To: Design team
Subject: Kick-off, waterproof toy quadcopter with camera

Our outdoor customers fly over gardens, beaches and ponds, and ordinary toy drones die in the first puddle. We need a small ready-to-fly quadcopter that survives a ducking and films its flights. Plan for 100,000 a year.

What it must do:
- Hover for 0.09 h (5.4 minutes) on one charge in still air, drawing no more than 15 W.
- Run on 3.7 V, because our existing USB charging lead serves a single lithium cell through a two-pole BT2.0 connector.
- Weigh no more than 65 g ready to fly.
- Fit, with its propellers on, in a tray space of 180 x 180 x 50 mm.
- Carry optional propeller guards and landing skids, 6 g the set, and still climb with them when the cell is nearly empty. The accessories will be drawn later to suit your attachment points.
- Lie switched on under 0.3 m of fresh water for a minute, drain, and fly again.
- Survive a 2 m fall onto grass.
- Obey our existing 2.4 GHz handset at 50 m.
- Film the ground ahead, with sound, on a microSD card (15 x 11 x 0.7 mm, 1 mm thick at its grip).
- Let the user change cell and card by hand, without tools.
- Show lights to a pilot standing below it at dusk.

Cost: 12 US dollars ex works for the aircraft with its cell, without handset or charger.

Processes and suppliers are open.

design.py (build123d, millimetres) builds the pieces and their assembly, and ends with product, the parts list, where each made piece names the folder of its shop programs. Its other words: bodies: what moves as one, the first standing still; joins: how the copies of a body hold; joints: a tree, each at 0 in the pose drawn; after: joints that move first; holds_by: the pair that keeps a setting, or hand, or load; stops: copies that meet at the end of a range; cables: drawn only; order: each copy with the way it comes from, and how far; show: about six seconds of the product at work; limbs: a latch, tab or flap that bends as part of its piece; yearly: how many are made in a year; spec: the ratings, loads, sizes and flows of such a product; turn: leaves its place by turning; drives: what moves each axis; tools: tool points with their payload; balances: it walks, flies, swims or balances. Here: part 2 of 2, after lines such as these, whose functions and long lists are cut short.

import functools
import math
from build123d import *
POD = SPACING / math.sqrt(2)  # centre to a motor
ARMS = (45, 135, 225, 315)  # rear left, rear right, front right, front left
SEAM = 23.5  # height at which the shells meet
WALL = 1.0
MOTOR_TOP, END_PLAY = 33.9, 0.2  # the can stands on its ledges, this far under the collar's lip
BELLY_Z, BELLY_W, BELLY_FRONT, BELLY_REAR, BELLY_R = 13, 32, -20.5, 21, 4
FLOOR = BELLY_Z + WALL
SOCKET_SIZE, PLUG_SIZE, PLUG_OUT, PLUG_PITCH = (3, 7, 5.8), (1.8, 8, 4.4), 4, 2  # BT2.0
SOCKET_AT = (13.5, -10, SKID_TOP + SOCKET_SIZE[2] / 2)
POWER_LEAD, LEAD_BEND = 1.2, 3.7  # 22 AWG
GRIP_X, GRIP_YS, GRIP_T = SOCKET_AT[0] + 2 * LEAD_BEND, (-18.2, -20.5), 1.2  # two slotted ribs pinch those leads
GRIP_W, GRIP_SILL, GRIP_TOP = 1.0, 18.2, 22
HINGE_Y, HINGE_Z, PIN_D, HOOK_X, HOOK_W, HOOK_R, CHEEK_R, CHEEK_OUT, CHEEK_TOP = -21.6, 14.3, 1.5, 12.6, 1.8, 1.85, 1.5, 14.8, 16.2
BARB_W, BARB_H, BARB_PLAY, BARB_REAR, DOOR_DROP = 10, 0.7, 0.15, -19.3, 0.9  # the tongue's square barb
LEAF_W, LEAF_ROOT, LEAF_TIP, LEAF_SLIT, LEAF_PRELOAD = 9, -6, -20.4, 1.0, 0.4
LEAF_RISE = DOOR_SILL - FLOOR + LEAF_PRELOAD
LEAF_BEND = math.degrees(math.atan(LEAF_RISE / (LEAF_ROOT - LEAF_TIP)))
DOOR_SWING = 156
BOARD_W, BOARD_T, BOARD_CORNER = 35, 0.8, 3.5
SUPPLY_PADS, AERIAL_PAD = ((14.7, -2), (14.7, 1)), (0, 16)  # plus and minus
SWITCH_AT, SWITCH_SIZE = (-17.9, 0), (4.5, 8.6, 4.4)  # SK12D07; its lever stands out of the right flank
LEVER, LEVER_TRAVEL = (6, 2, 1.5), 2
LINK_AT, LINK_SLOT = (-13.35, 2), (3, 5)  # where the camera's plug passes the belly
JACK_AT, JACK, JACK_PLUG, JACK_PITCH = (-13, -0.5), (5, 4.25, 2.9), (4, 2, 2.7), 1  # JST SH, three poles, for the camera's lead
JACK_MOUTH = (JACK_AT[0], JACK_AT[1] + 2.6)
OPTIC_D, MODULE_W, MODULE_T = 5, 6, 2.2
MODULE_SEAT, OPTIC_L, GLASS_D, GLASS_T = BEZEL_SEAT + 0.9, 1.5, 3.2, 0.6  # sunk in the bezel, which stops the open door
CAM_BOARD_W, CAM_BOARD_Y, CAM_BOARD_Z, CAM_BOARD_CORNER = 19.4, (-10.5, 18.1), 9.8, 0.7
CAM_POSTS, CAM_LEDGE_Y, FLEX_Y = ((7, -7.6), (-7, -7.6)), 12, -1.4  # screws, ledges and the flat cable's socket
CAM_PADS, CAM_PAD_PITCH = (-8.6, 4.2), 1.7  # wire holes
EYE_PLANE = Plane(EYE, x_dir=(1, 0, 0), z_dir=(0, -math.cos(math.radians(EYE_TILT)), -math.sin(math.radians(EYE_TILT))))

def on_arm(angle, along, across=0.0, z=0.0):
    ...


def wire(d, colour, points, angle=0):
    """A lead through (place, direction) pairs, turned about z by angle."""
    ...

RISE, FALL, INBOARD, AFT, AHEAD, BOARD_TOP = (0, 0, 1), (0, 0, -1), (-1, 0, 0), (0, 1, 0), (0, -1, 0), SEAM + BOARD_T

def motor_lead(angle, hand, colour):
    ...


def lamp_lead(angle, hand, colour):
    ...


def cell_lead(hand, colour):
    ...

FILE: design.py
def supply_lead(hand, colour):
    """23 mm are free between the socket and the grip: as this loop rolls forward, the socket comes right out of the doorway."""
    x, y, z = SOCKET_AT
    back, pin, held = y + SOCKET_SIZE[1] / 2, z + hand * PLUG_PITCH / 2, GRIP_SILL + POWER_LEAD * (1 + hand / 2)
    side, bend, (px, py) = GRIP_X - hand * 0.65, LEAD_BEND + 0.2, SUPPLY_PADS[hand < 0]
    front, high = GRIP_YS[1] - GRIP_T / 2, BOARD_TOP + bend
    return wire(POWER_LEAD, colour, [
        ((x, back, pin), AFT), ((x + LEAD_BEND, back + LEAD_BEND, pin + 0.5), (1, 0, 0.1)), ((GRIP_X, back, pin + 0.9), AHEAD), ((GRIP_X, GRIP_YS[0] + 1, held), AHEAD),
        ((GRIP_X, front, held), AHEAD), ((side, front - LEAD_BEND, held + LEAD_BEND), RISE), ((side, front, held + 2 * LEAD_BEND), AFT),
        ((side - 0.5, py - 10, high - 0.5), (-0.15, 1, 0.1)), ((px + bend * 0.7, py - bend * 0.7, high), (-1, 1, 0)), ((px, py, BOARD_TOP), FALL)])


def camera_lead(k, colour):
    """From under the camera board up through the belly, and round the flight board's edge to its plug."""
    (x, y), (px, py), low = LINK_AT, CAM_PADS, CAM_BOARD_Z - 2.2
    edge, pin, level = -BOARD_W / 2 - 1.6, JACK_AT[0] + k * JACK_PITCH, BOARD_TOP + JACK[2] / 2
    return wire(0.5, colour, [
        ((px, py + k * CAM_PAD_PITCH, CAM_BOARD_Z), FALL), (((px + x) / 2, y + 1.2 + k * 1.1, low), (-1, -0.3, 0)), ((x + 0.2, y + 0.6 + k * 0.6, CAM_BOARD_Z), RISE),
        ((x + 0.2, y + 0.6 + k * 0.6, FLOOR + 1), RISE), ((x - 2.2, 8 + k * 0.6, 19), (-0.7, 1, 0.3)), ((edge, 9.5 + k * 0.6, SEAM), RISE),
        ((edge + 2.6, 9.5 + k * 0.6, level + 0.8), (1, 0, 0)), ((pin, JACK_MOUTH[1] + JACK_PLUG[1] + 1.5, level), AHEAD), ((pin, JACK_MOUTH[1] + JACK_PLUG[1], level), AHEAD)])


def flat_cable():
    """It stands upright while the board goes in, and is then plugged from above."""
    top = CAM_BOARD_Z + BOARD_T + 1
    return wire(0.3, "orange", [((*EYE_PLANE.from_local_coords((0, -2.4, -MODULE_SEAT - MODULE_T)),), (0, 1, -0.3)), ((0, -12.4, 9.4), RISE),
                                ((0, CAM_BOARD_Y[0] + 0.5, top + 0.4), AFT), ((0, FLEX_Y - 2, top), AFT)])


ORANGE, BLACK = "#f26a30 plastic", "#2e2e30 plastic"
MOTOR = "coreless motor 8 x 20, shaft 1, 3.7 V, 38000 rpm, 1 ohm"
SWITCH = "slide switch SPDT, 8.6 x 4.4, 2 mm travel, lever 6, right angle, 0.5 A, packed with silicone grease"
CAMERA = "camera module 6 x 6, OV3660 with JPEG output, fixed focus, sealed, with 24-way flat cable"
ROTORS = ("rear left rotor", "rear right rotor", "front right rotor", "front left rotor")
PROPELLERS = ("Orange propeller A-1", "Orange propeller B-1", "Black propeller A-1", "Black propeller B-1")
TURNS = (-1, 1, -1, 1)  # A turns clockwise seen from above, B anticlockwise
FOUR, SIGHT = (1, 2, 3, 4), [*EYE_PLANE.z_dir]

product = {
    "name": "GPTOYS F51C waterproof toy quadcopter drone",
    "yearly": 100000,
    "pieces": {
        "Lower shell": {"folder": "lower_shell", "material": "ABS, heat-resistant", "finish": ORANGE},
        "Upper shell": {"folder": "upper_shell", "material": "ABS, heat-resistant", "finish": ORANGE},
        "Battery door": {"folder": "battery_door", "material": "ABS", "finish": ORANGE},
        "Camera cover": {"folder": "camera_cover", "material": "ABS", "finish": ORANGE},
        "Lens bezel": {"folder": "lens_bezel", "material": "ABS", "finish": "black plastic"},
        "Lamp lens": {"folder": "lamp_lens", "material": "PS", "finish": "clear"},
        "Orange propeller A": {"folder": "propeller_a", "material": "PP", "finish": ORANGE},
        "Black propeller A": {"folder": "propeller_a", "material": "PP", "finish": BLACK},
        "Orange propeller B": {"folder": "propeller_b", "material": "PP", "finish": ORANGE},
        "Black propeller B": {"folder": "propeller_b", "material": "PP", "finish": BLACK},
        "Flight board": {"folder": "flight_board", "material": "FR4", "finish": "green"},
        "Camera board": {"folder": "camera_board", "material": "FR4", "finish": "green"},
        "Motor can": {"bought": MOTOR, "material": "steel, nickel plated", "finish": "nickel", "grams": 4.85},
        "Motor shaft": {"bought": MOTOR, "material": "stainless steel", "finish": "steel", "grams": 0.18},
        "Battery": {"bought": "lithium polymer pouch cell 752035, 3.7 V, 0.4 Ah, 25C, with potted protection board", "material": "foil pouch, lithium polymer", "finish": "silver foil", "grams": 10.8},
        "Battery plug": {"bought": "two-pole keyed battery plug BT2.0, gold-plated 1 mm pins, 9 A lasting, 15 A peak", "material": "PA6", "finish": "white plastic", "grams": 0.25},
        "Battery socket": {"bought": "two-pole keyed battery socket BT2.0, gold-plated 1 mm pins, 9 A lasting, 15 A peak", "material": "PA6", "finish": "white plastic", "grams": 0.25},
        "Camera plug": {"bought": "three-pole keyed plug JST SHR-03V-S, 1 A", "material": "PA6", "finish": "white plastic", "grams": 0.03},
        "Camera socket": {"bought": "three-pole keyed socket JST SM03B-SRSS-TB, 1 A", "material": "PA6", "finish": "white plastic", "grams": 0.06},
        "Lamp": {"bought": "LED lamp 3 mm, blue, 10 mA, legs clipped", "material": "epoxy", "finish": "clear", "grams": 0.08},
        "Power switch": {"bought": SWITCH, "material": "stainless steel", "finish": "steel", "grams": 0.37},
        "Switch lever": {"bought": SWITCH, "material": "acetal (POM)", "finish": "black plastic", "grams": 0.04},
        "Camera module": {"bought": CAMERA, "material": "PC", "finish": "black plastic", "grams": 0.3},
        "Camera lens": {"bought": CAMERA, "material": "glass", "finish": "clear", "grams": 0.02},
        "Card holder": {"bought": "microSD socket DM3AT, push-push, gold-plated contacts, surface mount", "material": "stainless steel", "finish": "steel", "grams": 0.5},
        "Memory card": {"bought": "microSD card 4 GB", "material": "epoxy", "finish": "black plastic", "grams": 0.25},
        "Microphone": {"bought": "surface-mount microphone MP45DT02, with a waterproof membrane over its port", "material": "aluminium", "finish": "aluminium", "grams": 0.05},
        "Screw": {"bought": "TAPPING 1.4x5", "material": "stainless steel 304", "finish": "stainless steel"},
    },
    "bodies": {"frame": ["Lower shell-1"], "door": ["Battery door-1"], "lever": ["Switch lever-1"],
               **{rotor: [f"Motor shaft-{n}", prop] for n, rotor, prop in zip(FOUR, ROTORS, PROPELLERS)}},
    "joins": [
        *[[prop, f"Motor shaft-{n}", "press"] for n, prop in zip(FOUR, PROPELLERS)],
        *[[f"Motor can-{n}", shell, "press"] for n in FOUR for shell in ("Lower shell-1", "Upper shell-1")],
        *[[f"Lamp lens-{n}", "Lower shell-1", "glue"] for n in FOUR],
        *[[f"Lamp-{n}", f"Lamp lens-{n}", "glue"] for n in FOUR],
        *[[part, "Flight board-1", "solder"] for part in ("Power switch-1", "Camera socket-1")],
        *[[part, "Camera board-1", "solder"] for part in ("Card holder-1", "Microphone-1")],
        ["Battery plug-1", "Battery socket-1", "press"], ["Camera plug-1", "Camera socket-1", "press"], ["Memory card-1", "Card holder-1", "press"],
        ["Battery socket-1", "Lower shell-1", "rests"],  # on its runners beside the cell, tied by its leads
        ["Lens bezel-1", "Camera cover-1", "glue"], ["Camera module-1", "Camera cover-1", "glue"], ["Battery-1", "Lower shell-1", "rests"],
        ["Battery door-1", "Lower shell-1", "snap"],  # its forks over the hinge pins; they let go with a pull when it is open
        ["Battery door-1", "Upper shell-1", "snap"],  # its barb ducks under the rim against the leaf, and springs up behind it
    ],
    "joints": [
        *[{"name": rotor, "type": "hinge", "on": "frame", "moves": rotor, "at": [*on_arm(angle, POD, 0, MOTOR_TOP)], "axis": [0, 0, 1]} for rotor, angle in zip(ROTORS, ARMS)],
        {"name": "door", "type": "turn-slide", "on": "frame", "moves": "door", "at": [0, HINGE_Y, HINGE_Z + DOOR_DROP], "axis": [0, 0, -1], "about": [1, 0, 0],
         "range": {"slide": [0, DOOR_DROP], "turn": [0, DOOR_SWING]}, "after": {"door leaf": LEAF_BEND, "door.slide": DOOR_DROP}, "holds_by": ["Battery door-1", "Upper shell-1"]},
        {"name": "power", "type": "slide", "on": "frame", "moves": "lever", "at": [*SWITCH_AT, SEAM - SWITCH_SIZE[2] / 2], "axis": [0, 1, 0], "range": [0, LEVER_TRAVEL],
         "holds_by": ["Switch lever-1", "Power switch-1"]},
    ],
    "stops": [{"joint": "power", "at": end, "between": ["Switch lever-1", "Power switch-1"]} for end in (0, LEVER_TRAVEL)]
    + [{"joint": joint, "at": end, "between": ["Battery door-1", stop]}
       for joint, end, stop in (("door.slide", 0, "Upper shell-1"), ("door.slide", DOOR_DROP, "Lower shell-1"), ("door.turn", DOOR_SWING, "Lens bezel-1"))],
    "limbs": [{"name": "door leaf", "of": "Lower shell-1", "box": [[-(LEAF_W + LEAF_SLIT) / 2, LEAF_TIP - 1, BELLY_Z - 1], [(LEAF_W + LEAF_SLIT) / 2, LEAF_ROOT, FLOOR + LEAF_RISE + 1]],
               "at": [0, LEAF_ROOT, BELLY_Z + WALL / 2], "axis": [1, 0, 0], "range": [0, LEAF_BEND]}],
    # Each rotor lifts 15 g at 12,100 rpm with 1.0 mN m, and 26 g at full throttle on 3.7 V: 16,000 rpm, 1.8 mN m, 2 A.
    "drives": [{"joint": rotor, "by": [f"Motor can-{n}", f"Motor shaft-{n}"], "rated": 0.0012, "peak": 0.0018, "speed": 106000, "brake": False} for n, rotor in zip(FOUR, ROTORS)],
    "tools": [{"on": "Lower shell-1", "at": [0, 0, BELLY_Z], "payload_kg": 0.006}],
    "balances": True,
    # Rails. VBAT: the cell, 3.7 V, 3.8 A in a still hover, 4.4 A in lively flight and 8.3 A at most, behind its protection board, by the 9 A battery plug and two 22 AWG leads to J1 of the flight board.
    #   +3V0: regulator U4 behind the power switch, 40 mA, for controller U1, inertial sensor U2 and radio U3. With the switch off, pull-downs hold every MOSFET open.
    #   The switch carries this rail and the camera, 0.3 A in all; the motors' current does not pass through it.
    # Motors: Q1 to Q4 (5 A each, with freewheel diodes), 2 A each at full throttle and 3.7 A stalled, by two leads along each arm from J2 to J5. There are no brakes or encoders.
    #   They are chopped at 64 kHz, which the winding smooths: a hover's 1.2 A leaves 1.5 W in each can and warms it by 60 K.
    #   U1 reads each motor's back EMF through R21 to R25, and cuts all four when one has stood for 0.5 s under power.
    #   From drive and back EMF it also works out each can's temperature, and lands the aircraft at 100 C.
    #   It starts 60 K above U2's thermometer or at the last sum in its flash memory, whichever is higher.
    # Lamps: Q5 and a resistor for each, 7 to 12 mA, by two leads along each arm from J6 to J9.
    # Camera board: switched VBAT (240 mA), ground and trigger by three leads and a plug from J10; its 3.3 V regulator feeds the recorder, the card and the microphone,
    #   and with two more of 2.8 and 1.5 V the camera module, by the flat cable. Aerial: a 31 mm wire on J11, whose far end is free.
    # Water runs through the hull and the camera cover. Both boards are varnished after wiring, the camera's two plugs are sealed with silicone once joined,
    #   and the contacts that the user works (switch, battery plug, card) are greased.
    "cables": [
        *[motor_lead(angle, hand, colour) for angle, turn in zip(ARMS, TURNS) for hand, colour in zip((turn, -turn), ("red", "blue") if turn < 0 else ("white", "black"))],
        *[lamp_lead(angle, hand, colour) for angle in ARMS for hand, colour in ((1, "red"), (-1, "black"))],
        *[lead(hand, colour) for lead in (cell_lead, supply_lead) for hand, colour in ((1, "red"), (-1, "black"))],
        *[camera_lead(k, colour) for k, colour in ((-1, "red"), (0, "black"), (1, "yellow"))],
        flat_cable(),
        wire(0.5, "white", [((*AERIAL_PAD, BOARD_TOP), RISE), ((AERIAL_PAD[0], AERIAL_PAD[1] - 6, BOARD_TOP + 6), (0, -1, 0)), ((AERIAL_PAD[0], AERIAL_PAD[1] - 27.5, BOARD_TOP + 6), (0, -1, 0))]),
    ],
    "order": [
        {"put": ["Lower shell-1"]},
        {"put": [f"Lamp lens-{n}" for n in FOUR], "from": [0, 0, 1], "travel": 12},
        # The camera is built, varnished and tried as a unit; its plug goes up through the belly
        {"group": "camera board", "steps": [{"put": ["Camera board-1"]}, {"put": ["Card holder-1"], "from": [0, 0, -1], "travel": 5}, {"put": ["Microphone-1"], "from": [0, 0, 1], "travel": 5}]},
        {"group": "camera", "steps": [
            {"put": ["Camera cover-1"]},
            {"put": ["Lens bezel-1"], "from": SIGHT, "travel": 8},
            {"put": ["Camera module-1", "Camera lens-1"], "from": [-v for v in SIGHT], "travel": 20},
            {"put": ["@camera board"], "from": [0, 0, 1], "travel": 10},
            {"put": ["Screw-7", "Screw-8"], "from": [0, 0, 1], "travel": 10}]},
        {"put": ["@camera"], "from": [0, 0, -1], "travel": 20},
        {"put": ["Screw-9", "Screw-10"], "from": [0, 0, -1], "travel": 20},
        # Motors, lamps and battery socket are soldered to the flight board on the bench, and both its faces varnished; they hang on their leads until they are seated
        {"group": "flight board", "steps": [{"put": ["Flight board-1"]}, {"put": ["Camera socket-1"], "from": [0, 0, 1], "travel": 6},
                                            {"put": ["Power switch-1", "Switch lever-1"], "from": [0, 0, -1], "travel": 6}]},
        {"put": ["Battery socket-1"], "from": [0, 0, 1], "travel": 12},
        {"put": ["@flight board"], "from": [0, 0, 1], "travel": 20},
        {"put": ["Screw-5", "Screw-6"], "from": [0, 0, 1], "travel": 10},
        {"put": ["Camera plug-1"], "path": [[0, 3.5, 0], [0, 0, 8]]},
        {"put": [f"Lamp-{n}" for n in FOUR], "from": [0, 0, 1], "travel": 12},
        *[{"put": [f"Motor can-{n}", f"Motor shaft-{n}"], "from": [0, 0, 1], "travel": 20} for n in FOUR],
        {"put": ["Upper shell-1"], "from": [0, 0, 1], "travel": 25},
        {"put": [f"Screw-{n}" for n in FOUR], "from": [0, 0, -1], "travel": 28},
        {"put": ["Memory card-1"], "from": [0, 1, 0], "travel": 25},
        {"put": ["Battery plug-1"], "from": [0, -1, 0], "travel": 30},  # the socket is drawn out to meet it, and both slide home together
        {"put": ["Battery-1"], "path": [[0, 0, 0.5], [0, -55, 0]]},
        {"put": ["Battery door-1"], "turn": {"at": [0, HINGE_Y, HINGE_Z], "axis": [1, 0, 0], "angle": 90}, "from": [0, -1, 0], "travel": 20},
        {"put": [*PROPELLERS], "from": [0, 0, 1], "travel": 12},
    ],
    "show": [
        {"move": {"power": LEVER_TRAVEL}, "seconds": 0.5},
        {"light": True, "seconds": 0.5},
        {"move": {rotor: 720 * turn for rotor, turn in zip(ROTORS, TURNS)}, "seconds": 1.5},
        {"move": {rotor: 4320 * turn for rotor, turn in zip(ROTORS, TURNS)}, "seconds": 3.5, "steady": True},
    ],
    "spec": {"grams": 59, "volts": 3.7, "watts": 15, "run_hours": 0.09, "use": "toy, outdoor, wet"},
}
